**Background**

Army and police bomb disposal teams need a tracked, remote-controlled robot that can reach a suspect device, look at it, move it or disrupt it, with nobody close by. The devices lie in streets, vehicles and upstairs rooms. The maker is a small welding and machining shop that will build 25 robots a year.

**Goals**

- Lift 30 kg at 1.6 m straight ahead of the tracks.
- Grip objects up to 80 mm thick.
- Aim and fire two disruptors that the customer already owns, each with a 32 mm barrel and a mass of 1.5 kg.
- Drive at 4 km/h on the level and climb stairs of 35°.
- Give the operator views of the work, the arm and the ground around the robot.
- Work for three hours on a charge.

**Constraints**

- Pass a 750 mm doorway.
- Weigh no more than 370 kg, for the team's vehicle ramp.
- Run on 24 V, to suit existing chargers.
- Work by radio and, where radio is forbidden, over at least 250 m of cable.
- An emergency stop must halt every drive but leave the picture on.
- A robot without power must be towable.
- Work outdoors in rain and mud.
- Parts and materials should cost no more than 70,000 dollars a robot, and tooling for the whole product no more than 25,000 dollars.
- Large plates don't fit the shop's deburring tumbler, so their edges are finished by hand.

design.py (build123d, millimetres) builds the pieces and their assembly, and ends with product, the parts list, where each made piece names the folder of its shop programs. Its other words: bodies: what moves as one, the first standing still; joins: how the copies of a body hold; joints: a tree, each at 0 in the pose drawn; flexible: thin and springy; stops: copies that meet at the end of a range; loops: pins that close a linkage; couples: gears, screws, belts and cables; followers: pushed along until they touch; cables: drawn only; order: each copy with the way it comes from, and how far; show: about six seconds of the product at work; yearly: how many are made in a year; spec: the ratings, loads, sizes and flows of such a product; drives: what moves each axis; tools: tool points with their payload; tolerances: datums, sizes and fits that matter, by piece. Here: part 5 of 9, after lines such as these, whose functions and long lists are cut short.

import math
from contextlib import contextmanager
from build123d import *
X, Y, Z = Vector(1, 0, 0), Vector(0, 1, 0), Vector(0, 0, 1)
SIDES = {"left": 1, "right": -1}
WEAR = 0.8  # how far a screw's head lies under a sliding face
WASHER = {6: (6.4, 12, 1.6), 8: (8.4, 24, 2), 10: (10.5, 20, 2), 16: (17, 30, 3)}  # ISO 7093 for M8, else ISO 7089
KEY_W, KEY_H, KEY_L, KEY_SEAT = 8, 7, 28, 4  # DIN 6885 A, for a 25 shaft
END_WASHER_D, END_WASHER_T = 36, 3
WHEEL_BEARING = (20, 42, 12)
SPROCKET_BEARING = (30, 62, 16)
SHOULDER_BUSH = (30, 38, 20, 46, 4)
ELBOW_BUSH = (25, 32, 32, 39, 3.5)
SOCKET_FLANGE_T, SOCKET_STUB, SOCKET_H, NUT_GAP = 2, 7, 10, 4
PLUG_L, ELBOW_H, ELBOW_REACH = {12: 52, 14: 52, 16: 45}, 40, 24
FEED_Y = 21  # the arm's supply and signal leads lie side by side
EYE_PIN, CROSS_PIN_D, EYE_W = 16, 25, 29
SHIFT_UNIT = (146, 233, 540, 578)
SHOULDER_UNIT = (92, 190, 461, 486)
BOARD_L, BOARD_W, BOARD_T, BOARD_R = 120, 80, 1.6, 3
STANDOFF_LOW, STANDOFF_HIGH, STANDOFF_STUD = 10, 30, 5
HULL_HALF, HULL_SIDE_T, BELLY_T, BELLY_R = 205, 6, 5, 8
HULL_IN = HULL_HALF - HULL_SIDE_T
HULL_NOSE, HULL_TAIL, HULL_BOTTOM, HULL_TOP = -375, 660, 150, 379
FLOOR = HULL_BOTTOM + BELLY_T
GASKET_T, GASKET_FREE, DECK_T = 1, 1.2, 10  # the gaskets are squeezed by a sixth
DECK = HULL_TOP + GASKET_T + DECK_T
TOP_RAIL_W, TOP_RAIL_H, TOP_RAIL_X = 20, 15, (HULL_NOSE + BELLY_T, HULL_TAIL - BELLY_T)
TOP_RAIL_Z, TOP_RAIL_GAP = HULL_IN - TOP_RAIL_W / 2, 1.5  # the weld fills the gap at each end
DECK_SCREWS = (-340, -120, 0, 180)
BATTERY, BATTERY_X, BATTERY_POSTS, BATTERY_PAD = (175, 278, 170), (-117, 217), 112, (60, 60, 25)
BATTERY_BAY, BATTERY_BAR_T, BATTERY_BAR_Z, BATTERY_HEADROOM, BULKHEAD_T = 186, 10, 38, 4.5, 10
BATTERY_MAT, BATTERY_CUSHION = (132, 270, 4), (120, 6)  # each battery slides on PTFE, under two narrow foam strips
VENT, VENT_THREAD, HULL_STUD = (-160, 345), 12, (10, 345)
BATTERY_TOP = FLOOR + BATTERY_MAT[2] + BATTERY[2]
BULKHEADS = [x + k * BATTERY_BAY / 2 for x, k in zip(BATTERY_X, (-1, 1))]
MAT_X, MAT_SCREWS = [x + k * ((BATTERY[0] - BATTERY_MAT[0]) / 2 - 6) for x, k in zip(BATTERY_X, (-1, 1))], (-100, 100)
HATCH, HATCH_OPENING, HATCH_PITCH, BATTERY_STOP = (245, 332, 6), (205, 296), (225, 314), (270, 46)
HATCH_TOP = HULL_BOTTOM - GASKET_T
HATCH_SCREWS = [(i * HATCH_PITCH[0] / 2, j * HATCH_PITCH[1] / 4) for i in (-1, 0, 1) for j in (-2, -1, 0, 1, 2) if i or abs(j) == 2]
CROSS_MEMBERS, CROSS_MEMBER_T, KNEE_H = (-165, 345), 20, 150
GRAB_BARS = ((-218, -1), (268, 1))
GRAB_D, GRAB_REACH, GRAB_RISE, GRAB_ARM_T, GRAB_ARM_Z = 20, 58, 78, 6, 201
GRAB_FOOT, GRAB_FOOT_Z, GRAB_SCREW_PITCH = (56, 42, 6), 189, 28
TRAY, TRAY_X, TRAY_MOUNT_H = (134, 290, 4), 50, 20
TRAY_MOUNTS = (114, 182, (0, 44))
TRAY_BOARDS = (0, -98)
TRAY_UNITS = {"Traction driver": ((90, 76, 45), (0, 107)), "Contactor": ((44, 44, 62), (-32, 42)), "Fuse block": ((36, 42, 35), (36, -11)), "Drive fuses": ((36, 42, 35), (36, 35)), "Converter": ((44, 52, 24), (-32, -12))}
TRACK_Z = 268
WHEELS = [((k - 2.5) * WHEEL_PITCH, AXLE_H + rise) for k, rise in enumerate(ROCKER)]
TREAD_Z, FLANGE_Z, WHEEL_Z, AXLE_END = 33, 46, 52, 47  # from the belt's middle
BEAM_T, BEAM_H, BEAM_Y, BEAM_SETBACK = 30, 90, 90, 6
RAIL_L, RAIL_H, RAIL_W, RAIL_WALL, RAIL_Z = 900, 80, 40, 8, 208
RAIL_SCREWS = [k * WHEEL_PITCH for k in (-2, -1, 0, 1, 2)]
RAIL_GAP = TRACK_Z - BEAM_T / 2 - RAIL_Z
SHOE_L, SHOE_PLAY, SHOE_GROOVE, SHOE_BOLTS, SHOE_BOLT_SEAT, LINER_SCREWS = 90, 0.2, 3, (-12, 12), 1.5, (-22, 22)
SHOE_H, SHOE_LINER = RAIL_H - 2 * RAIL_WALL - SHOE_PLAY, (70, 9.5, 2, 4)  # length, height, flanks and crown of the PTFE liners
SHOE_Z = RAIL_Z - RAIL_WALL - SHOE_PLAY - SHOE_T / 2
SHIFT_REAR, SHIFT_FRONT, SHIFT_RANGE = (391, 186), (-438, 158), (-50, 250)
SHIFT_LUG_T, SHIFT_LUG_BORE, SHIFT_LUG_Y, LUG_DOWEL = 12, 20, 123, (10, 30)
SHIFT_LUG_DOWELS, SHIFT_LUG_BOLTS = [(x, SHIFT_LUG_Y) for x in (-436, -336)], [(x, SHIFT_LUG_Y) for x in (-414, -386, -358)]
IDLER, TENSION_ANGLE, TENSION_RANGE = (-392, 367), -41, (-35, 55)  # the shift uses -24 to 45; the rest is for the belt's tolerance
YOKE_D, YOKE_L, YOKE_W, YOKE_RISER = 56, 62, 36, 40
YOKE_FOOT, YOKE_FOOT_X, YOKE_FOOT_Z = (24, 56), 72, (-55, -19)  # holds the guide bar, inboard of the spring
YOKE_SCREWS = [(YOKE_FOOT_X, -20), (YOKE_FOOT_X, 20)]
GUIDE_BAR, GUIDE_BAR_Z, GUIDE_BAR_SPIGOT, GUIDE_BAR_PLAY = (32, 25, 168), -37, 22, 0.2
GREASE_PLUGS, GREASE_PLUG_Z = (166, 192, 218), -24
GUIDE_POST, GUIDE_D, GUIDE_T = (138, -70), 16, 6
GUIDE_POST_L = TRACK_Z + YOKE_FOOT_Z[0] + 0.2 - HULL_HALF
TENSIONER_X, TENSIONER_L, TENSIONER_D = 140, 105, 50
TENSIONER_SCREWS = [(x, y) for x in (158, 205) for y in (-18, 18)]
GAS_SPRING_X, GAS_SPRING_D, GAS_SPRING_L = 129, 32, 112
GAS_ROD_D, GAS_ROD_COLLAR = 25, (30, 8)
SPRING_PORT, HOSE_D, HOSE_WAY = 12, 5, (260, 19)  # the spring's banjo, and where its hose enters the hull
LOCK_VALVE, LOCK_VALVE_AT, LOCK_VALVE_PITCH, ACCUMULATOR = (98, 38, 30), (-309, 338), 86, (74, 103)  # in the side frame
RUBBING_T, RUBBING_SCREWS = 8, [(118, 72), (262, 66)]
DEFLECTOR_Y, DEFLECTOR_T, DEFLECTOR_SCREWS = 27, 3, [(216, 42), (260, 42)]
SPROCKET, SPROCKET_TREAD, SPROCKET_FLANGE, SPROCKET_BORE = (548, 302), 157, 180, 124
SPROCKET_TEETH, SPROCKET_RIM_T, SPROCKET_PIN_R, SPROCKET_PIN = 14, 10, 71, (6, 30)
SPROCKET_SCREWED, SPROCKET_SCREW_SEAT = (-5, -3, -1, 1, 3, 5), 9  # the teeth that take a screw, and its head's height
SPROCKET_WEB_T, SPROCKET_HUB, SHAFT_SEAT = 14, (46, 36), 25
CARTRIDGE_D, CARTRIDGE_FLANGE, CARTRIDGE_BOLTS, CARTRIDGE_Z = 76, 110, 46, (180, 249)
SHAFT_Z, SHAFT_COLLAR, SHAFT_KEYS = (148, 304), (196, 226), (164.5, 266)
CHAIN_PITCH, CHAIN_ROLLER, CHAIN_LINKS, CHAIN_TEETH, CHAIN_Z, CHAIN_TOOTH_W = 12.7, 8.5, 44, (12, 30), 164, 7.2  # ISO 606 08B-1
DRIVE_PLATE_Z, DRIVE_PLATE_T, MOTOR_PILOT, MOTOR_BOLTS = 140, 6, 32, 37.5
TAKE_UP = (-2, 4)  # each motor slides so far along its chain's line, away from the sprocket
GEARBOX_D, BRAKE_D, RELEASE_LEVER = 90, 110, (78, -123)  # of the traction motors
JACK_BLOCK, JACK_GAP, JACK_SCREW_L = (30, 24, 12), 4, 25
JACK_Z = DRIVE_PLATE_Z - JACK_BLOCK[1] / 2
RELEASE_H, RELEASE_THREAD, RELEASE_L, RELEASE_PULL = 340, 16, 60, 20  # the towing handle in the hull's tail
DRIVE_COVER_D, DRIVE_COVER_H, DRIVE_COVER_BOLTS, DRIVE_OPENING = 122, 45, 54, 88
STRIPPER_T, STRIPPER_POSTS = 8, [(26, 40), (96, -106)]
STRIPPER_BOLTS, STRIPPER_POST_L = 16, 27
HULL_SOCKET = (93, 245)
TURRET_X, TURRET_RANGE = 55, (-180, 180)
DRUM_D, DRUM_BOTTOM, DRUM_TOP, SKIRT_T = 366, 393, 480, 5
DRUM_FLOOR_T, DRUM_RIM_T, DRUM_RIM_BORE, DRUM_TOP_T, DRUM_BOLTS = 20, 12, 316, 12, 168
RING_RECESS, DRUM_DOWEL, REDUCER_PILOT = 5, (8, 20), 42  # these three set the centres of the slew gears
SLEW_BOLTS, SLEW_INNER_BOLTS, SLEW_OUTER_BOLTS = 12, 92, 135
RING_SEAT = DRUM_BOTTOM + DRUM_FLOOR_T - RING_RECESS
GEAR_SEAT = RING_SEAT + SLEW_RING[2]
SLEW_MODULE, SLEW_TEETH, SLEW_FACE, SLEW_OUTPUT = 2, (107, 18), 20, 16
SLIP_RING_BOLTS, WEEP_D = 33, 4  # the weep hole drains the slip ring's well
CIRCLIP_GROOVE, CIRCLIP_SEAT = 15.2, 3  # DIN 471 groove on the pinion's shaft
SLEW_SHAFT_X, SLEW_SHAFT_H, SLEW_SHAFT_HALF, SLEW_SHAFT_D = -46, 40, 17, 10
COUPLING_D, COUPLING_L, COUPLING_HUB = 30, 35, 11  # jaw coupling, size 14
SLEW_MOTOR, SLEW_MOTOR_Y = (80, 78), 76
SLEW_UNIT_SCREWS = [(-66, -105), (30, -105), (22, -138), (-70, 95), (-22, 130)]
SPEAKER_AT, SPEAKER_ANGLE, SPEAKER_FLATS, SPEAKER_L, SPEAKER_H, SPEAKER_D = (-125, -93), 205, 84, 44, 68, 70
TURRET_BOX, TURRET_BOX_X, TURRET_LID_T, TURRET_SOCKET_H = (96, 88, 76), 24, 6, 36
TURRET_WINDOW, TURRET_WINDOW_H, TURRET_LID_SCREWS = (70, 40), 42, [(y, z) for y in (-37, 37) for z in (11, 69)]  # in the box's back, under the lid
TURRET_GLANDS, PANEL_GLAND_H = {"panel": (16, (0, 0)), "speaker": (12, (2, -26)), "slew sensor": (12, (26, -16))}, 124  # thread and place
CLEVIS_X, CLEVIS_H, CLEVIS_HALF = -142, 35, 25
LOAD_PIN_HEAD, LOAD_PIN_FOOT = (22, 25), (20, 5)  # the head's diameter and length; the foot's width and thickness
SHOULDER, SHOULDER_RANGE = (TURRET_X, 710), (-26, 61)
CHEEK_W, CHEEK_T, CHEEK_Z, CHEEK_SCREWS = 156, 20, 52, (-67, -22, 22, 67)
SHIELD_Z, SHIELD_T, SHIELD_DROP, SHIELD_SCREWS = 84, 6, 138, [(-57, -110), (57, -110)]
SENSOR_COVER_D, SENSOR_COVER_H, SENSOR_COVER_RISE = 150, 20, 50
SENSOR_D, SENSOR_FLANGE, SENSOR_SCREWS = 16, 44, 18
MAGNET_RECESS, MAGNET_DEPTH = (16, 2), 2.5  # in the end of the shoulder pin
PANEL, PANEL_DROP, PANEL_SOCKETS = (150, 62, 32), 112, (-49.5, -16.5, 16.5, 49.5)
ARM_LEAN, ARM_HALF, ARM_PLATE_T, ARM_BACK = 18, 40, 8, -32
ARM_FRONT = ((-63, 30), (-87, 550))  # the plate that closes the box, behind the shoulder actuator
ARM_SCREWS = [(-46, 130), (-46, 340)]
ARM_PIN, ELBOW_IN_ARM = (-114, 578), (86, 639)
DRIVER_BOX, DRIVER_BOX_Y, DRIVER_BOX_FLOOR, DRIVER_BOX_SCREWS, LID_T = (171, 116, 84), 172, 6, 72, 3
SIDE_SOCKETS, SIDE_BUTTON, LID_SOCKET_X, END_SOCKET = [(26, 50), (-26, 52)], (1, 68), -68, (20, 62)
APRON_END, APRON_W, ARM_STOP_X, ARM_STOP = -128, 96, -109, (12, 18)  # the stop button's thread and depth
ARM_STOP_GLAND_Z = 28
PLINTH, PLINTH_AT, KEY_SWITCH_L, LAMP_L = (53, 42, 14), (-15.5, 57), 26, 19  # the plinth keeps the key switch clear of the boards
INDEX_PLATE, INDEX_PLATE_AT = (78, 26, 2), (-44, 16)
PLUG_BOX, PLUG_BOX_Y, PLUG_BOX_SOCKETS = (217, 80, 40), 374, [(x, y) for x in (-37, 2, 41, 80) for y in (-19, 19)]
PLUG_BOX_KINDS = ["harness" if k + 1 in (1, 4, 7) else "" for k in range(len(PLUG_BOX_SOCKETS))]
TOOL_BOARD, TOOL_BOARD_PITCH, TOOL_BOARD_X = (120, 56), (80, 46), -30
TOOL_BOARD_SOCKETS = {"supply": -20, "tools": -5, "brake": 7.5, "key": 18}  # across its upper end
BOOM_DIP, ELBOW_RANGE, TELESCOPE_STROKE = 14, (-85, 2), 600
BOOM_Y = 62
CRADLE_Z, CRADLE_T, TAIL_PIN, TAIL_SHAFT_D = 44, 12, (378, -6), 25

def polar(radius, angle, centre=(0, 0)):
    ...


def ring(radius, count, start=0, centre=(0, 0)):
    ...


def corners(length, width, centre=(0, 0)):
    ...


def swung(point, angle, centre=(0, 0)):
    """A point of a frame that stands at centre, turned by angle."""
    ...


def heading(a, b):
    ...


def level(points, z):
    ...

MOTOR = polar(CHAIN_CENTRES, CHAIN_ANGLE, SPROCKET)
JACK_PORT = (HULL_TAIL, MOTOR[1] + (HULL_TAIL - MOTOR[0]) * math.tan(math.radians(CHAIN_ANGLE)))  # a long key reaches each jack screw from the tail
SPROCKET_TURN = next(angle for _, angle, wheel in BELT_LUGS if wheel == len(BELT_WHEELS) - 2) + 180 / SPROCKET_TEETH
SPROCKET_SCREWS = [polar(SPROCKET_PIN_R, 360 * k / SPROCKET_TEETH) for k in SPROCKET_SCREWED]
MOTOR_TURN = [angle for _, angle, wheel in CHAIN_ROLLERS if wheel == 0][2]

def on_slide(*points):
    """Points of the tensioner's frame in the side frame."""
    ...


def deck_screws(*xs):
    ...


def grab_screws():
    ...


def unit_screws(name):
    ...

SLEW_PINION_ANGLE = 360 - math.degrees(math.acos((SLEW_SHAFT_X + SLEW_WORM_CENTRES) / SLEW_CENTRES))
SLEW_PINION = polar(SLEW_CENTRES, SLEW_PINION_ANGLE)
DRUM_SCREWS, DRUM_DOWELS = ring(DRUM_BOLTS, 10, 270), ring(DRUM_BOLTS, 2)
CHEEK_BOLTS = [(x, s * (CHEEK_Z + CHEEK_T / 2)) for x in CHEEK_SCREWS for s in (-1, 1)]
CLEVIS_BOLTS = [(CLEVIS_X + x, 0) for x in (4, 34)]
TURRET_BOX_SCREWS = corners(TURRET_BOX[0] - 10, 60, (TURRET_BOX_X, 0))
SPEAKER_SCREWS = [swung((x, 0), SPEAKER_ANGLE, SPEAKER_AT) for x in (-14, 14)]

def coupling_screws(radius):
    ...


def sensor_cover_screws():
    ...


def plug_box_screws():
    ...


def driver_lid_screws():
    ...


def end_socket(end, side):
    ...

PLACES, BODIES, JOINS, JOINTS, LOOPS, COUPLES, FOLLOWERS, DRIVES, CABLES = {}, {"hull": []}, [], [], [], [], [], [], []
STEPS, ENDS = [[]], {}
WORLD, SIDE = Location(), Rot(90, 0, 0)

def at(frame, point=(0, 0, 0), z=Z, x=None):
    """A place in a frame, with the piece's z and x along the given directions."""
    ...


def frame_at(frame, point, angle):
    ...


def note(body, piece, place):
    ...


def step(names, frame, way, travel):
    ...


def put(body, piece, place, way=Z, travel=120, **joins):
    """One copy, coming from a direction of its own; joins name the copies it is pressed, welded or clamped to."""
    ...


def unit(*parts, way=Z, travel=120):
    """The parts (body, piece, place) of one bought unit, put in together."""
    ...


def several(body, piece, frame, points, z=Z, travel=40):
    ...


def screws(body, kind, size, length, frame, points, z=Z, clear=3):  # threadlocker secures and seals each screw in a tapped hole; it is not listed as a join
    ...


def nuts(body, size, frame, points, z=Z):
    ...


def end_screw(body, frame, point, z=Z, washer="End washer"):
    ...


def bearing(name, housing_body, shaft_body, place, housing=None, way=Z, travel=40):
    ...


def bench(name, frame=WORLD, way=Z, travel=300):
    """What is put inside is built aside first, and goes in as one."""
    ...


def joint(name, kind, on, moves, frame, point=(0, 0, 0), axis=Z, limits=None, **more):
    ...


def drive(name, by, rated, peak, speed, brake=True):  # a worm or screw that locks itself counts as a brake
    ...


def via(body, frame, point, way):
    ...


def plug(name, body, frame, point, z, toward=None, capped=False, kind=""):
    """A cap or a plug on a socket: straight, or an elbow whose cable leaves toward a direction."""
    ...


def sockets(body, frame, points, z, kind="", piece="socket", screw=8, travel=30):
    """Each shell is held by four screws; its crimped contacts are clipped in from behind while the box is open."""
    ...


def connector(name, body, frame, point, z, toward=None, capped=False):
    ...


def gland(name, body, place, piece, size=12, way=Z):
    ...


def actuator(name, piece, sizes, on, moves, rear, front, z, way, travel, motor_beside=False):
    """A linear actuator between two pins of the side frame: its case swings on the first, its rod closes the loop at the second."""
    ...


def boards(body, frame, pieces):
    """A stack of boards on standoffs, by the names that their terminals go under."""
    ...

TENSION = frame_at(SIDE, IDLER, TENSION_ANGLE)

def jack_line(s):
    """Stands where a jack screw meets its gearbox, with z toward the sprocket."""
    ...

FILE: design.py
def build_hull():
    """The welded tub (TIG)."""
    belly = put("hull", "Belly", SIDE)
    plates = [put("hull", "Hull side", at(SIDE, (0, 0, s * (HULL_IN + HULL_SIDE_T / 2))), s * Z, weld=belly) for s in SIDES.values()]
    for x in CROSS_MEMBERS:
        put("hull", "Cross member", at(SIDE, (x, BEAM_Y, 0), X, -Z), -Y, weld=[belly, *plates])
    for s, plate in zip(SIDES.values(), plates):
        put("hull", "Floor knee", at(SIDE, (CROSS_MEMBERS[0], FLOOR, 0), -s * X, s * Z), Y, 250, weld=[belly, plate])
    walls = [put("hull", "Bulkhead", at(SIDE, (x, FLOOR, 0), X, -Z), Y, 250, weld=[belly, *plates]) for x in BULKHEADS]
    for s, plate in zip(SIDES.values(), plates):
        boss = put("hull", "Anchor boss", at(SIDE, SHIFT_REAR, s * Z), [-10 * Z, 250 * s * Y], weld=plate)
        mount = put("hull", "Drive plate", at(SIDE, (*MOTOR, s * (DRIVE_PLATE_Z + DRIVE_PLATE_T / 2))), [-20 * s * Z, 250 * Y], weld=[belly, walls[-1], boss])
        put("hull", "Jack block", at(jack_line(s), (0, 0, JACK_GAP)), -Z, 40, weld=mount)
        put("hull", "Top rail", at(WORLD, (0, -s * TOP_RAIL_Z, HULL_TOP)), weld=plate)
    for x, s in zip(TOP_RAIL_X, (1, -1)):
        put("hull", "End rail", at(WORLD, (x + s * TOP_RAIL_W / 2, 0, HULL_TOP), x=Y), weld=belly)


def build_drive(side, s):
    sprocket, pinion, out = f"{side} sprocket", f"{side} motor shaft", s * Z
    axle, motor = at(SIDE, SPROCKET, out, polar(1, SPROCKET_TURN)), at(SIDE, MOTOR, out)
    housing = at(SIDE, SPROCKET, out)
    with bench(f"{side} cartridge", housing, travel=150):
        cartridge = put("hull", "Bearing cartridge", housing)
        inner = bearing("Sprocket bearing", "hull", sprocket, at(axle, (0, 0, CARTRIDGE_Z[0])), cartridge, -Z)
        shaft = put(sprocket, "Sprocket shaft", axle, press=inner)
        JOINS.append([bearing("Sprocket bearing", "hull", sprocket, at(axle, (0, 0, SHAFT_COLLAR[1])), cartridge, travel=100), shaft, "press"])
        put("hull", "Shaft seal", at(axle, (0, 0, SHAFT_COLLAR[1] + SPROCKET_BEARING[2])), press=cartridge)
        for z in SHAFT_KEYS:
            put(sprocket, "Key", at(axle, (SHAFT_SEAT / 2 - KEY_SEAT, 0, z), X, Z), travel=60, press=shaft)
    screws("hull", "Cap", 6, 16, housing, level(ring(CARTRIDGE_BOLTS, 6), HULL_HALF + 10))
    large = put(sprocket, "Shaft chain wheel", frame_at(SIDE, (*SPROCKET, s * CHAIN_Z), SPROCKET_TURN), [-34 * out, Vector(polar(200, 90 - SPROCKET_TURN))])
    end_screw(sprocket, axle, (0, 0, SHAFT_Z[0]), -Z)
    face, keyed = at(motor, (0, 0, DRIVE_PLATE_Z)), at(SIDE, MOTOR, out, polar(1, MOTOR_TURN))
    parts = unit(("hull", "Traction motor case", face), (pinion, "Traction motor shaft", at(keyed, (0, 0, DRIVE_PLATE_Z))), way=[-sum(TAKE_UP) / 2 * X, 220 * s * Y])
    several("hull", "Washer M6", motor, level(ring(MOTOR_BOLTS, 4, 45), DRIVE_PLATE_Z + DRIVE_PLATE_T))
    screws("hull", "Cap", 6, 20, motor, level(ring(MOTOR_BOLTS, 4, 45), DRIVE_PLATE_Z + DRIVE_PLATE_T + WASHER[6][2]))
    small = put(pinion, "Motor chain wheel", at(keyed, (0, 0, CHAIN_Z)))
    end_screw(pinion, motor, (0, 0, CHAIN_Z + CHAIN_TOOTH_W / 2))
    chain = put("hull", "Drive chain", at(SIDE, (0, 0, s * CHAIN_Z)), "wound")
    screws("hull", "Set", 8, JACK_SCREW_L, jack_line(s), [(0, 0, JACK_SCREW_L)])
    put("hull", "Blanking plug", at(SIDE, (*JACK_PORT, s * JACK_Z), X), travel=10)
    ENDS[f"{side} brake"] = via("hull", face, (RELEASE_LEVER[0], 0, RELEASE_LEVER[1]), X)
    ENDS[f"{side} gear change"] = via("hull", face, (-GEARBOX_D / 2 - 25, s * 16, -30), s * Y)
    cover = at(SIDE, (*MOTOR, s * HULL_HALF), out, polar(1, 54))
    put("hull", "Drive cover", cover)
    screws("hull", "Button", 5, 12, cover, level(ring(DRIVE_COVER_BOLTS, 4), 6))
    top = HULL_HALF + DRIVE_COVER_H + STRIPPER_T
    put("hull", "Belt stripper", at(SIDE, (*MOTOR, s * (top - STRIPPER_T / 2))), out)
    screws("hull", "Button", 5, 16, cover, level(ring(STRIPPER_BOLTS, 4), top - HULL_HALF))
    several("hull", "Stripper post", at(SIDE, MOTOR), level(STRIPPER_POSTS, s * top), out)
    screws("hull", "Cap", 8, 35, at(SIDE, MOTOR), level(STRIPPER_POSTS, s * (top + STRIPPER_POST_L)), out)
    with bench(sprocket, axle, travel=120):
        middle = at(axle, (0, 0, TRACK_Z))
        web = put(sprocket, "Sprocket web", middle)
        pins = several(sprocket, "Sprocket pin", middle, level(ring(SPROCKET_PIN_R, 2), -SPROCKET_PIN[1] / 2))
        JOINS.extend([pin, web, "press"] for pin in pins)
        rims = [put(sprocket, "Outer sprocket ring", middle), put(sprocket, "Inner sprocket ring", at(middle, z=-Z))]
        screws(sprocket, "Cap", 4, 20, middle, level(SPROCKET_SCREWS, -SPROCKET_SCREW_SEAT), -Z)
    nuts(sprocket, 16, middle, [(0, 0, SPROCKET_HUB[1] / 2)])
    joint(f"{side} track", "hinge", "hull", sprocket, SIDE, (*SPROCKET, s * TRACK_Z))
    joint(f"{side} motor", "hinge", "hull", pinion, SIDE, (*MOTOR, s * DRIVE_PLATE_Z))
    COUPLES.append({"follows": f"{side} motor", "drive": f"{side} track", "between": [small, large], "belt": chain})
    drive(f"{side} track", parts, 120, 180, 300)
    return rims


def build_wheel(name, carrier, housing, frame, centre, turn):
    """A pair of discs on an axle that turns in two bearings of a beam or yoke."""
    faces = [at(frame, centre, s * Z, polar(1, turn)) for s in (1, -1)]
    first, second = (at(face, (0, 0, BEAM_T / 2 - WHEEL_BEARING[2])) for face in faces)
    with bench(f"{name} axle", faces[0], travel=120):
        axle = put(name, "Wheel axle", faces[0])
        JOINS.append([bearing("Wheel bearing", carrier, name, first, housing, travel=60), axle, "press"])
    JOINS.append([bearing("Wheel bearing", carrier, name, second, housing, travel=60), axle, "press"])  # by a sleeve on both rings
    discs = []
    for face in faces:
        discs.append(put(name, "Wheel disc", face, travel=50, press=axle))
        put(name, "Washer M8", at(face, (0, 0, AXLE_END)), travel=20)
        screws(name, "Cap", 8, 16, face, [(0, 0, AXLE_END + WASHER[8][2])])
    joint(name, "hinge", carrier, name, frame, centre)
    return name, discs


def build_tensioner(side, s):
    carrier, out, z = f"{side} idler carrier", s * Z, s * TRACK_Z
    put("hull", "Rubbing plate", at(TENSION, (0, 0, s * (HULL_HALF + RUBBING_T / 2))), out)
    put("hull", "Rubbing strip", at(TENSION, (0, 0, s * (HULL_HALF + 1.5 * RUBBING_T))), out)
    screws("hull", "Button", 6, 22, TENSION, level(RUBBING_SCREWS, s * (HULL_HALF + 2 * RUBBING_T)), out)
    put("hull", "Guide post", at(TENSION, (*GUIDE_POST, s * HULL_HALF), out))
    slide = at(TENSION, (0, 0, z), out)
    with bench(f"{side} tensioner", SIDE, out, 150):
        body = put("hull", "Tensioner body", at(TENSION, (TENSIONER_X, 0, z), X, out))
        for face in (-1, 1):  # they plug the guide's grease holes
            screws("hull", "Button", 5, 10, slide, [(x, face * TENSIONER_D / 2, GREASE_PLUG_Z) for x in GREASE_PLUGS], face * Y)
        spring = unit(("hull", "Gas spring tube", at(TENSION, (GAS_SPRING_X, 0, z), -X)), (carrier, "Gas spring rod", at(TENSION, (YOKE_L, 0, z), -X)))
        put("hull", "Tensioner gland", at(TENSION, (TENSIONER_X, 0, z), -X, out), press=body)
        put(carrier, "Rod collar", at(TENSION, (YOKE_L + GAS_ROD_COLLAR[1], 0, z), -X), travel=30)
        joint(f"{side} tensioner", "slide", "hull", carrier, TENSION, (0, 0, z), X, TENSION_RANGE, holds_by=spring)
        with bench(f"{side} idler", TENSION, -X, 130):
            yoke = put(carrier, "Idler yoke", slide)
            put(carrier, "Idler guide bar", at(slide, (YOKE_FOOT_X - YOKE_FOOT[0] / 2, 0, GUIDE_BAR_Z), X, Z), press=yoke)
            idler = build_wheel(f"{side} idler", carrier, yoke, TENSION, (0, 0, z), 0)
            put(carrier, "Idler guide plate", at(TENSION, (0, 0, z + s * (YOKE_FOOT_Z[0] - GUIDE_T / 2))), -out)
            screws(carrier, "Countersunk", 5, 20, slide, level(YOKE_SCREWS, YOKE_FOOT_Z[0] - GUIDE_T), -Z)
    step([note("hull", "Cap screw M8x20", at(TENSION, (*p, s * HULL_IN), -out)) for p in TENSIONER_SCREWS], SIDE, [-70 * out, 200 * Y], 0)
    put("hull", "End washer", at(TENSION, (*GUIDE_POST, s * (HULL_HALF + GUIDE_POST_L)), out), travel=20)
    screws("hull", "Button", 8, 20, TENSION, [(*GUIDE_POST, s * (HULL_HALF + GUIDE_POST_L + END_WASHER_T))], out)
    valve = at(SIDE, (*LOCK_VALVE_AT, s * HULL_IN), -out, -s * X)
    from_above = [115 * Z, -25 * s * X, 260 * Y]
    gland(f"{side} hose gland", "hull", at(SIDE, (*on_slide(HOSE_WAY)[0], s * HULL_IN), -out, -s * X), "Hose gland", way=from_above)
    put("hull", "Track lock valve", valve, from_above)
    step([note("hull", "Cap screw M5x35", at(valve, p)) for p in level(ring(LOCK_VALVE_PITCH / 2, 2), LOCK_VALVE[2])], valve, [145 * Z, *from_above[1:]], 0)
    banjo = Vector(0, 1, -s).normalized()
    ENDS[f"{side} spring port"] = via("hull", TENSION, Vector(GAS_SPRING_X + GAS_SPRING_L + SPRING_PORT - 4, 0, z) + banjo * 5, banjo)
    ENDS[f"{side} valve port"] = via("hull", valve, (-s * 26, -LOCK_VALVE[1] / 2, LOCK_VALVE[2] / 2), -Y)
    ENDS[f"{side} valve coil"] = via("hull", valve, (0, -LOCK_VALVE[1] / 2 - 22, LOCK_VALVE[2] / 2 + 13), Z)
    return idler

def build_track(side, s):
    beam_body, out, z = f"{side} beam", s * Z, s * TRACK_Z
    wheels = [build_tensioner(side, s)]
    put("hull", "Shift anchor", at(SIDE, (*SHIFT_REAR, s * HULL_HALF), out))
    end_screw("hull", SIDE, (*SHIFT_REAR, s * DRIVE_PLATE_Z), -out)
    rims = build_drive(side, s)
    for k, x in enumerate(CROSS_MEMBERS):
        with bench(f"{side} shoe {k + 1}", SIDE, out, 120):
            put("hull", "Slide shoe", at(SIDE, (x, BEAM_Y, s * SHOE_Z), out))
            for edge in (-1, 1):
                liner = at(SIDE, (x, BEAM_Y + edge * SHOE_H / 2, s * SHOE_Z), -edge * Y)
                put("hull", "Shoe liner", liner, -Z, 20)
                screws("hull", "Countersunk", 3, 8, liner, [(u, 0, WEAR) for u in LINER_SCREWS], -Z)
        screws("hull", "Cap", 10, 40, SIDE, [(x, BEAM_Y + y, s * (SHOE_Z + SHOE_BOLT_SEAT)) for y in SHOE_BOLTS], out)
    joint(f"{side} shift", "slide", "hull", beam_body, SIDE, (0, BEAM_Y, s * RAIL_Z), X, SHIFT_RANGE)
    with bench(beam_body, SIDE, -X, 1100):
        beam = put(beam_body, "Wheel beam", at(SIDE, (0, 0, z), out, s * X))
        lug = put(beam_body, "Shift lug", at(SIDE, (0, 0, z - s * (BEAM_T + SHIFT_LUG_T) / 2)), -out)
        for point in SHIFT_LUG_DOWELS:
            put(beam_body, "Lug dowel", at(SIDE, (*point, z - s * (BEAM_T / 2 + SHIFT_LUG_T)), out), -Z, 40, press=beam)
        screws(beam_body, "Button", 8, 30, SIDE, level(SHIFT_LUG_BOLTS, z - s * (BEAM_T / 2 + SHIFT_LUG_T)), -out)
        put(beam_body, "Shift pin", at(SIDE, (*SHIFT_FRONT, z), out), -Z, press=lug)
        wheels += [build_wheel(f"{side} road wheel {k + 1}", beam_body, beam, SIDE, (*centre, z), 25 * k) for k, centre in enumerate(WHEELS)]
        several(beam_body, "Rail spacer", SIDE, [(x, BEAM_Y, s * (RAIL_Z + RAIL_GAP)) for x in RAIL_SCREWS], -out, 60)
        put(beam_body, "Slide rail", at(SIDE, (0, BEAM_Y, s * RAIL_Z), -out))
        screws(beam_body, "Countersunk", 8, 70, SIDE, [(x, BEAM_Y, s * (RAIL_Z - RAIL_WALL)) for x in RAIL_SCREWS], -out)
    parts = actuator(f"{side} shift actuator", "Shift actuator", SHIFT_UNIT, "hull", beam_body, SHIFT_REAR, SHIFT_FRONT, z, out, 120)
    nuts("hull", 10, SIDE, [(*SHIFT_REAR, z + s * (EYE_W / 2 + 0.2))], out)
    nuts(beam_body, 10, SIDE, [(*SHIFT_FRONT, z + s * (EYE_W / 2 + 0.2))], out)
    drive(f"{side} shift", parts, 7000, 7000, 7.4)
    put("hull", f"{side.title()} deflector", at(TENSION, (0, DEFLECTOR_Y, s * (HULL_HALF + RUBBING_T))), [2 * Y, -70 * X, 120 * out])
    screws("hull", "Button", 5, 16, TENSION, level(DEFLECTOR_SCREWS, s * (HULL_HALF + RUBBING_T + DEFLECTOR_T)), out)
    # To fit or change it, let the oil out at the lock valve, push the idler in by hand, and pump it up again.
    ply = put("hull", "Track cord ply", at(SIDE, (0, 0, z)), "wound")
    belt = put("hull", "Track belt", at(SIDE, (0, 0, z)), "wound", overmould=ply)
    _, idler_discs = wheels[0]
    FOLLOWERS.append({"joint": f"{side} tensioner", "between": [idler_discs[0], belt], "toward": -1})  # the gas spring pushes the idler against the belt
    for rim, run, face in zip(rims, (wheels[:4], wheels[:3:-1]), (-1, 0)):
        for (driver, leading), (name, discs) in zip([(f"{side} track", [rim]), *run], run):
            COUPLES.append({"follows": name, "drive": driver, "between": [discs[face], leading[-1]], "belt": belt})
    connector(f"{side} hull socket", "hull", SIDE, (*HULL_SOCKET, s * HULL_HALF), out, polar(1, -35))


def build_brake_release():
    place = at(WORLD, (HULL_TAIL, 0, RELEASE_H), X)
    parts = unit(("hull", "Brake release case", place), ("brake release", "Brake release handle", place), travel=70)
    joint("brake release", "slide", "hull", "brake release", place, limits=(0, RELEASE_PULL), holds_by=parts)
    for side, s in SIDES.items():
        ENDS[f"{side} release"] = via("hull", place, (-3 * s, 0, -RELEASE_L), -Z)


def build_batteries():
    """The batteries gas off through a hose and the left vent; the right one lets the hull breathe."""
    for s in SIDES.values():
        put("hull", "Vent", at(SIDE, (*VENT, s * HULL_HALF), s * Z), travel=12)
        screws("hull", "Cap", 6, 10, SIDE, [(*HULL_STUD, s * HULL_HALF)], s * Z)  # blanks an accessory thread
    for x, mat_x in zip(BATTERY_X, MAT_X):
        for s in SIDES.values():
            put("hull", "Battery pad", at(WORLD, (x, s * (HULL_IN - BATTERY_PAD[1] / 2), FLOOR)), glue="Belly-1")
        put("hull", "Battery mat", at(WORLD, (mat_x, 0, FLOOR)))
        screws("hull", "Countersunk", 4, 8, WORLD, [(mat_x, y, FLOOR + BATTERY_MAT[2] - WEAR) for y in MAT_SCREWS])
        battery = put("hull", "Battery", at(WORLD, (x, 0, FLOOR + BATTERY_MAT[2]), x=X * (TRAY_X - x)), travel=260)
    put("hull", "Terminal fuse", at(WORLD, (BATTERY_X[1], -BATTERY_POSTS, BATTERY_TOP)), clamp=battery)
    sill = at(WORLD, (0, 0, BATTERY_TOP + BATTERY_HEADROOM))
    for s in SIDES.values():
        cushions = several("hull", "Battery cushion", sill, [(x, -s * BATTERY_BAR_Z) for x in MAT_X], travel=60)
        put("hull", "Battery bar", at(sill, (0, -s * BATTERY_BAR_Z)), travel=60, glue=cushions)
    screws("hull", "Cap", 5, 20, sill, [(x, s * BATTERY_BAR_Z, BATTERY_BAR_T) for x in BULKHEADS for s in (-1, 1)])


def build_hatch():
    """Closed last: the leads of switches, sockets and slip ring hang down through its opening and are connected there."""
    hatch = at(WORLD, (TRAY_X, 0, HATCH_TOP))
    tray = at(hatch, (0, 0, TRAY_MOUNT_H))
    with bench("hatch", way=-Z, travel=130):
        plate = put("hull", "Hatch", hatch)
        for x, s in zip(BATTERY_X, (1, -1)):
            put("hull", "Battery stop", at(SIDE, (x + s * BATTERY_BAY / 2, HATCH_TOP, 0), X, -Z), Y, weld=plate)
        put("hull", "Hatch gasket", hatch)
        several("hull", "Tray mount", hatch, corners(*TRAY_MOUNTS), travel=60)
        with bench("electronics tray"):
            put("hull", "Electronics tray", tray)
            for name, ((length, width, height), place) in TRAY_UNITS.items():
                ENDS.update({f"{name.lower()} {k + 1}": via("hull", tray, (*p, TRAY[2] + height), Z) for k, p in enumerate(corners(length - 16, width - 16, place))})
                put("hull", name, at(tray, (*place, TRAY[2])))
                screws("hull", "Cap", 4, 8, tray, level(unit_screws(name), TRAY[2] + 3))
            boards("hull", at(tray, (*TRAY_BOARDS, TRAY[2]), x=-X), {"hull board": "Axis driver board", "controller": "Controller board"})
        screws("hull", "Cap", 6, 10, tray, level(corners(*TRAY_MOUNTS), TRAY[2]))
    screws("hull", "Countersunk", 5, 12, hatch, level(HATCH_SCREWS, -HATCH[2]), -Z)


def build_grab_bars():
    for x, lean in GRAB_BARS:
        with bench("front grab bar" if lean < 0 else "rear grab bar"):
            bar = put("hull", "Grab bar", at(SIDE, (x + lean * GRAB_REACH, DECK + GRAB_RISE, 0)))
            for s in SIDES.values():
                arm = put("hull", "Grab arm", at(SIDE, (x, DECK + GRAB_FOOT[2], s * GRAB_ARM_Z), lean * Z, lean * X), s * lean * Z, weld=bar)
                put("hull", "Grab foot", at(WORLD, (x, -s * GRAB_FOOT_Z, DECK)), -Z, weld=arm)
    screws("hull", "Cap", 8, 30, WORLD, level(grab_screws(), DECK + GRAB_FOOT[2]))


TURRET = Pos(TURRET_X, 0, 0)
DRUM = Pos(TURRET_X, 0, DRUM_TOP)
PIVOT = at(SIDE, SHOULDER)
ARM = frame_at(SIDE, SHOULDER, ARM_LEAN)
ELBOW = swung(ELBOW_IN_ARM, ARM_LEAN, SHOULDER)
BOOM = frame_at(SIDE, ELBOW, BOOM_DIP)
BORE = at(BOOM, (0, BOOM_Y, 0), X, -Z)
TUBE = BORE * Rot(0, 0, 45)
DRIVERS = at(ARM, (ARM_BACK, DRIVER_BOX_Y, 0), X, Y)
PLUGS = at(ARM, (ARM_BACK + PLUG_BOX[2], PLUG_BOX_Y, 0), X, Y)


def build_deck():
    put("hull", "Deck gasket", at(WORLD, (0, 0, HULL_TOP)))
    with bench("deck"):
        put("hull", "Deck", at(WORLD, (0, 0, DECK)))
        unit(("hull", "Slip ring stator", at(TURRET, (0, 0, DECK))), ("turret", "Slip ring rotor", at(TURRET, (0, 0, DECK))))
        screws("hull", "Cap", 4, 12, TURRET, level(ring(SLIP_RING_BOLTS, 3), DECK + 4))
        put("hull", "Ring pedestal", at(TURRET, (0, 0, DECK)))
        with bench("drum"):
            skirt = put("turret", "Drum skirt", at(TURRET, (0, 0, DRUM_BOTTOM)))
            put("turret", "Drum floor", at(TURRET, (0, 0, DRUM_BOTTOM)), -Z, weld=skirt)
            rim = put("turret", "Drum rim", at(DRUM, (0, 0, -DRUM_TOP_T - DRUM_RIM_T)), weld=skirt)
            for point in DRUM_DOWELS:
                put("turret", "Drum dowel", at(DRUM, (*point, -DRUM_TOP_T - DRUM_DOWEL[1] / 2)), travel=30, press=rim)
            unit(("hull", "Slewing ring inner ring", at(TURRET, (0, 0, RING_SEAT))), ("turret", "Slewing ring outer ring", at(TURRET, (0, 0, RING_SEAT))))
            screws("turret", "Cap", 10, 40, TURRET, level(ring(SLEW_OUTER_BOLTS, SLEW_BOLTS), GEAR_SEAT - 10))
        screws("hull", "Cap", 10, 45, TURRET, level(ring(SLEW_INNER_BOLTS, SLEW_BOLTS), DECK - DECK_T), -Z)
        put("hull", "Slew gear", at(TURRET, (0, 0, GEAR_SEAT)))
        screws("hull", "Countersunk", 10, 35, TURRET, level(ring(SLEW_INNER_BOLTS, SLEW_BOLTS // 2), GEAR_SEAT + SLEW_FACE + 2))
    screws("hull", "Countersunk", 8, 25, WORLD, level(deck_screws(*DECK_SCREWS), DECK))
    joint("turret", "hinge", "hull", "turret", TURRET, (0, 0, RING_SEAT), limits=TURRET_RANGE)


def meshed(teeth_a, teeth_b, angle):
    """The turn of a gear that lies at angle from another, whose tooth is on +x."""
    return angle + 180 + 180 / teeth_b + angle * teeth_a / teeth_b


def build_turret():
    with bench("turret top"):
        put("turret", "Drum top", DRUM)
        pinion = frame_at(DRUM, SLEW_PINION, meshed(*SLEW_TEETH, SLEW_PINION_ANGLE))
        cross = at(DRUM, (SLEW_SHAFT_X, 0, SLEW_SHAFT_H), -Y, Z)
        _, output, worm = unit(("turret", "Slew reducer case", DRUM), ("slew pinion", "Slew reducer output", pinion), ("slew shaft", "Slew reducer input", at(cross, (0, 0, SLEW_MOTOR_Y), -Z)))
        small = put("slew pinion", "Slew pinion", at(pinion, (0, 0, GEAR_SEAT + 1.5 - DRUM_TOP)), -Z, press=output)
        put("slew pinion", "Circlip", at(pinion, (0, 0, GEAR_SEAT + 1.5 + CIRCLIP_SEAT - DRUM_TOP), -Z), travel=10, snap=output)
        couplings = [at(cross, (0, 0, s * (SLEW_SHAFT_HALF + COUPLING_L / 2 - COUPLING_HUB))) for s in (1, -1)]
        for piece, place in (("Slew coupling", couplings[0]), ("Slew cross shaft", cross), ("Slew coupling", couplings[1])):
            put("slew shaft", piece, place, -Z, 250)
        motor = unit(("turret", "Slew motor case", at(DRUM, (SLEW_SHAFT_X, SLEW_MOTOR_Y, SLEW_SHAFT_H), -Y)), ("slew shaft", "Slew motor shaft", at(cross, (0, 0, -SLEW_MOTOR_Y))), way=-Z, travel=200)
        screws("turret", "Countersunk", 6, 25, DRUM, level(SLEW_UNIT_SCREWS, -DRUM_TOP_T), -Z)
        for place in couplings:
            screws("slew shaft", "Set", 4, 8, place, coupling_screws(SLEW_SHAFT_D / 2 + 7), X)
        with bench("turret box"):
            put("turret", "Turret junction box", at(DRUM, (TURRET_BOX_X, 0, TURRET_BOX[2]), -Z), -Z)
            for name, (size, point) in TURRET_GLANDS.items():
                gland(f"{name} gland", "turret", at(DRUM, (*point, TURRET_BOX[2])), "Large cable gland" if size > 12 else "Cable gland", size)
        speaker = at(DRUM, (*SPEAKER_AT, SPEAKER_H), polar(1, SPEAKER_ANGLE))
        put("turret", "Speaker", at(speaker, (0, 0, SPEAKER_L / 2)), glue=put("turret", "Speaker housing", speaker, Y))
        screws("turret", "Countersunk", 5, 20, DRUM, level(TURRET_BOX_SCREWS + SPEAKER_SCREWS, -DRUM_TOP_T), -Z)
        put("turret", "Actuator clevis", at(SIDE, (TURRET_X + CLEVIS_X, DRUM_TOP, 0)), Y)
        screws("turret", "Countersunk", 10, 25, DRUM, level(CLEVIS_BOLTS, -DRUM_TOP_T), -Z)
        for side, s in SIDES.items():
            with bench(f"{side} cheek"):
                plate = put("turret", f"{side.title()} cheek", at(PIVOT, (0, 0, s * (CHEEK_Z + CHEEK_T / 2))))
                put("turret", "Shoulder bush", at(PIVOT, (0, 0, s * CHEEK_Z), -s * Z), press=plate)
                if side == "right":
                    gland("cheek gland", "turret", at(DRUM, (0, CHEEK_Z, PANEL_GLAND_H), -Y), "Large cable gland", 16)
        screws("turret", "Countersunk", 8, 30, DRUM, level(CHEEK_BOLTS, -DRUM_TOP_T), -Z)
    screws("turret", "Cap", 6, 22, DRUM, DRUM_SCREWS)
    back = at(DRUM, (TURRET_BOX_X + TURRET_BOX[0] / 2, 0, 0), X)
    lid = at(back, (0, 0, GASKET_T))
    power, signals = ((s * FEED_Y, TURRET_SOCKET_H, TURRET_LID_T) for s in (-1, 1))
    put("turret", "Turret box gasket", back)
    with bench("turret box lid", lid, travel=120):  # wired in the hand, once the drum is shut
        put("turret", "Turret box lid", lid)
        sockets("turret", lid, [power], Z, "power")
        sockets("turret", lid, [signals], Z, "harness")
    screws("turret", "Cap", 4, 14, lid, level(TURRET_LID_SCREWS, TURRET_LID_T))
    panel = at(PIVOT, (0, -PANEL_DROP, -CHEEK_Z - CHEEK_T - PANEL[2]))
    with bench("turret panel", panel, -Z, 120):
        put("turret", "Turret panel", panel)
        sockets("turret", panel, [(x, 0, 0) for x in PANEL_SOCKETS], -Z)
    screws("turret", "Cap", 4, 40, panel, corners(PANEL[0] - 10, PANEL[1] - 12), -Z)
    for k, (x, toward) in enumerate(zip(PANEL_SOCKETS, (-X, Y, polar(1, -135), X))):
        plug(f"turret panel {k + 1}", "turret", panel, (x, 0, 0), -Z, toward)
    plug("turret power", "turret", lid, power, Z, kind="power")
    plug("turret box", "turret", lid, signals, Z, kind="harness")
    joint("slew pinion", "hinge", "turret", "slew pinion", pinion)
    joint("slew shaft", "hinge", "turret", "slew shaft", cross)
    COUPLES.append({"follows": "slew pinion", "drive": "turret", "ratio": SLEW_TEETH[0] / SLEW_TEETH[1], "between": [small, "Slew gear-1"]})
    COUPLES.append({"follows": "slew shaft", "drive": "slew pinion", "ratio": 50, "between": [worm, output], "unit": True})
    drive("turret", motor, 300, 500, 6.7)  # rated by the reducer; the peak takes 7 A


def build_lower_arm():
    with bench("lower arm", ARM, Y, 300):
        web = put("lower arm", "Arm web", at(ARM, (ARM_BACK, 0, 0), X, Y))
        plates = [put("lower arm", "Arm plate", at(ARM, (0, 0, s * (ARM_HALF - ARM_PLATE_T / 2))), s * Z, weld=web) for s in SIDES.values()]
        slope = heading(*ARM_FRONT)
        put("lower arm", "Arm front plate", at(ARM, ARM_FRONT[0], polar(1, slope + 90), polar(1, slope)), weld=plates)
        put("lower arm", "Shoulder hub", ARM, weld=plates)
        hub = put("lower arm", "Elbow hub", at(ARM, ELBOW_IN_ARM), weld=plates)
        for s, plate in zip(SIDES.values(), plates):
            put("lower arm", "Pin boss", at(ARM, ARM_PIN, s * Z), weld=plate)
        for s in SIDES.values():
            screws("lower arm", "Button", 5, 10, ARM, level(ARM_SCREWS, s * ARM_HALF), s * Z)  # blank the accessory threads
            put("lower arm", "Elbow bush", at(ARM, (*ELBOW_IN_ARM, s * (CRADLE_Z - ELBOW_BUSH[4] - 0.1)), s * Z), press=hub)
    pin = put("lower arm", "Shoulder pin", ARM, travel=200)
    screws("lower arm", "Set", 8, 12, ARM, [(SHOULDER_BUSH[0] / 2 + 10, 0, 0)], X)
    put("lower arm", "Sensor magnet", at(ARM, (0, 0, MAGNET_DEPTH - CHEEK_Z - CHEEK_T), -Z), glue=pin)
    joint("shoulder", "hinge", "turret", "lower arm", PIVOT, limits=SHOULDER_RANGE)
    put("turret", "Shield spacer", at(PIVOT, (0, 0, CHEEK_Z + CHEEK_T)))
    put("turret", "Shoulder shield", at(PIVOT, (0, 0, SHIELD_Z)))
    several("turret", "Washer M10", PIVOT, level(SHIELD_SCREWS, SHIELD_Z + SHIELD_T))
    screws("turret", "Cap", 10, 40, PIVOT, level(SHIELD_SCREWS, SHIELD_Z + SHIELD_T + WASHER[10][2]))
    cover = at(PIVOT, (0, SENSOR_COVER_RISE, -CHEEK_Z - CHEEK_T), -Z, -Y)
    put("turret", "Sensor cover", cover)
    screws("turret", "Cap", 4, 30, cover, level(sensor_cover_screws(), SENSOR_COVER_H))
    sensor = at(cover, (SENSOR_COVER_RISE, 0, SENSOR_COVER_H))
    put("turret", "Shoulder sensor", sensor)
    screws("turret", "Button", 3, 8, sensor, level(ring(SENSOR_SCREWS, 4, 45), SOCKET_FLANGE_T))
    put("turret", "Elbow plug", sensor)
    ENDS["shoulder sensor"] = via("turret", sensor, (ELBOW_REACH, 0, ELBOW_H), X)
    foot = (TURRET_X + CLEVIS_X, DRUM_TOP + CLEVIS_H)
    parts = actuator("shoulder actuator", "Shoulder actuator", SHOULDER_UNIT, "turret", "lower arm", foot, swung(ARM_PIN, ARM_LEAN, SHOULDER), 0, -X, 130, True)
    put("turret", "Load pin", at(SIDE, foot), -Z)
    ENDS["load pin"] = via("turret", SIDE, (*foot, -CLEVIS_HALF - LOAD_PIN_HEAD[1]), -Z)
    nuts("turret", 10, SIDE, [(*foot, CLEVIS_HALF)])
    put("lower arm", "Arm cross pin", at(ARM, ARM_PIN), travel=260)
    drive("shoulder", parts, 1240, 1650, 2.4)  # 7 kN on the lever as drawn, and on the longer one with the arm lowered, where the load is greatest
    board = at(PLUGS, (TOOL_BOARD_X, 0, STANDOFF_LOW - PLUG_BOX[2]))
    several("lower arm", f"Standoff M3x{STANDOFF_LOW}", board, level(corners(*TOOL_BOARD_PITCH), -STANDOFF_LOW), travel=10)
    put("lower arm", "Tool board", board, travel=30)
    screws("lower arm", "Button", 3, 6, board, level(corners(*TOOL_BOARD_PITCH), BOARD_T))
    ENDS.update({f"tool board {name}": via("lower arm", board, (TOOL_BOARD[0] / 2 - 1, y, BOARD_T + 3.5), X) for name, y in TOOL_BOARD_SOCKETS.items()})
    tools = (PLUG_BOX[0] / 2, 0, -20)
    with bench("plug box", PLUGS, travel=120):
        put("lower arm", "Arm plug box", at(PLUGS, z=-Z))
        for point, kind in zip(PLUG_BOX_SOCKETS, PLUG_BOX_KINDS):
            sockets("lower arm", PLUGS, [point], Z, kind)
        sockets("lower arm", PLUGS, [tools], X, "firing")
    screws("lower arm", "Cap", 4, 45, PLUGS, plug_box_screws())
    length, width, height = DRIVER_BOX
    with bench("driver box", DRIVERS, travel=120):
        put("lower arm", "Arm driver box", DRIVERS)
        gland("arm stop gland", "lower arm", at(DRIVERS, (-length / 2, 0, ARM_STOP_GLAND_Z), -X), "Cable gland")
        for name, s, kind in (("arm power", 1, "power"), ("arm signals", -1, "harness")):
            sockets("lower arm", DRIVERS, [end_socket(-1, s)], -X, kind)
            plug(name, "lower arm", DRIVERS, end_socket(-1, s), -X, kind=kind)
    screws("lower arm", "Button", 6, 12, DRIVERS, [(s * DRIVER_BOX_SCREWS, 0, DRIVER_BOX_FLOOR) for s in (-1, 1)])
    boards("lower arm", at(DRIVERS, (0, 0, DRIVER_BOX_FLOOR)), {"arm board": "Axis driver board", "head board": "Axis driver board"})
    for side, s in SIDES.items():
        wall, raised = s * width / 2, s * (width / 2 + PLINTH[2])
        upper, lower = ((x, y, z) for (x, z), y in zip(SIDE_SOCKETS, (wall, raised)))
        connector(f"{side} spare 1", "lower arm", DRIVERS, upper, s * Y, capped=True)
        put("lower arm", "Switch plinth", at(DRIVERS, (0, (wall + raised) / 2, 0), -Y), -s * Z, 30)
        sockets("lower arm", DRIVERS, [lower], s * Y, piece="arming switch" if side == "left" else "socket", screw=20)
        plug("arming switch" if side == "left" else "right spare 2", "lower arm", DRIVERS, lower, s * Y, capped=True)
        put("lower arm", "Arming lamp", at(DRIVERS, (SIDE_BUTTON[0], raised, SIDE_BUTTON[1]), s * Y))
        sockets("lower arm", DRIVERS, [end_socket(1, s)], X, "harness")
    put("lower arm", "Index plate", at(DRIVERS, (INDEX_PLATE_AT[0], width / 2, INDEX_PLATE_AT[1]), Y), travel=10, glue="Arm driver box-1")
    lid = height + LID_T + 1
    with bench("driver lid", DRIVERS, travel=120):
        put("lower arm", "Arm driver lid", at(DRIVERS, (0, 0, height)))
        connector("arm service", "lower arm", DRIVERS, (LID_SOCKET_X, 0, lid), Z, capped=True)
        put("lower arm", "Arm stop button", at(DRIVERS, (ARM_STOP_X, 0, lid)))
    screws("lower arm", "Button", 4, 12, DRIVERS, level(driver_lid_screws(), lid))
    ENDS["arm stop button"] = via("lower arm", DRIVERS, (ARM_STOP_X, 0, lid - ARM_STOP[1]), -Z)
    for side, s in SIDES.items():
        plug(f"{side} driver box", "lower arm", DRIVERS, end_socket(1, s), X, s * Y, kind="harness")
    for k, (x, y) in enumerate(PLUG_BOX_SOCKETS):
        plug(f"plug box {k + 1}", "lower arm", PLUGS, (x, y, 0), Z, polar(1, math.copysign(50, y) if k < 6 else 0), kind=PLUG_BOX_KINDS[k])
    plug("plug box top", "lower arm", PLUGS, tools, X, -Y, kind="firing")
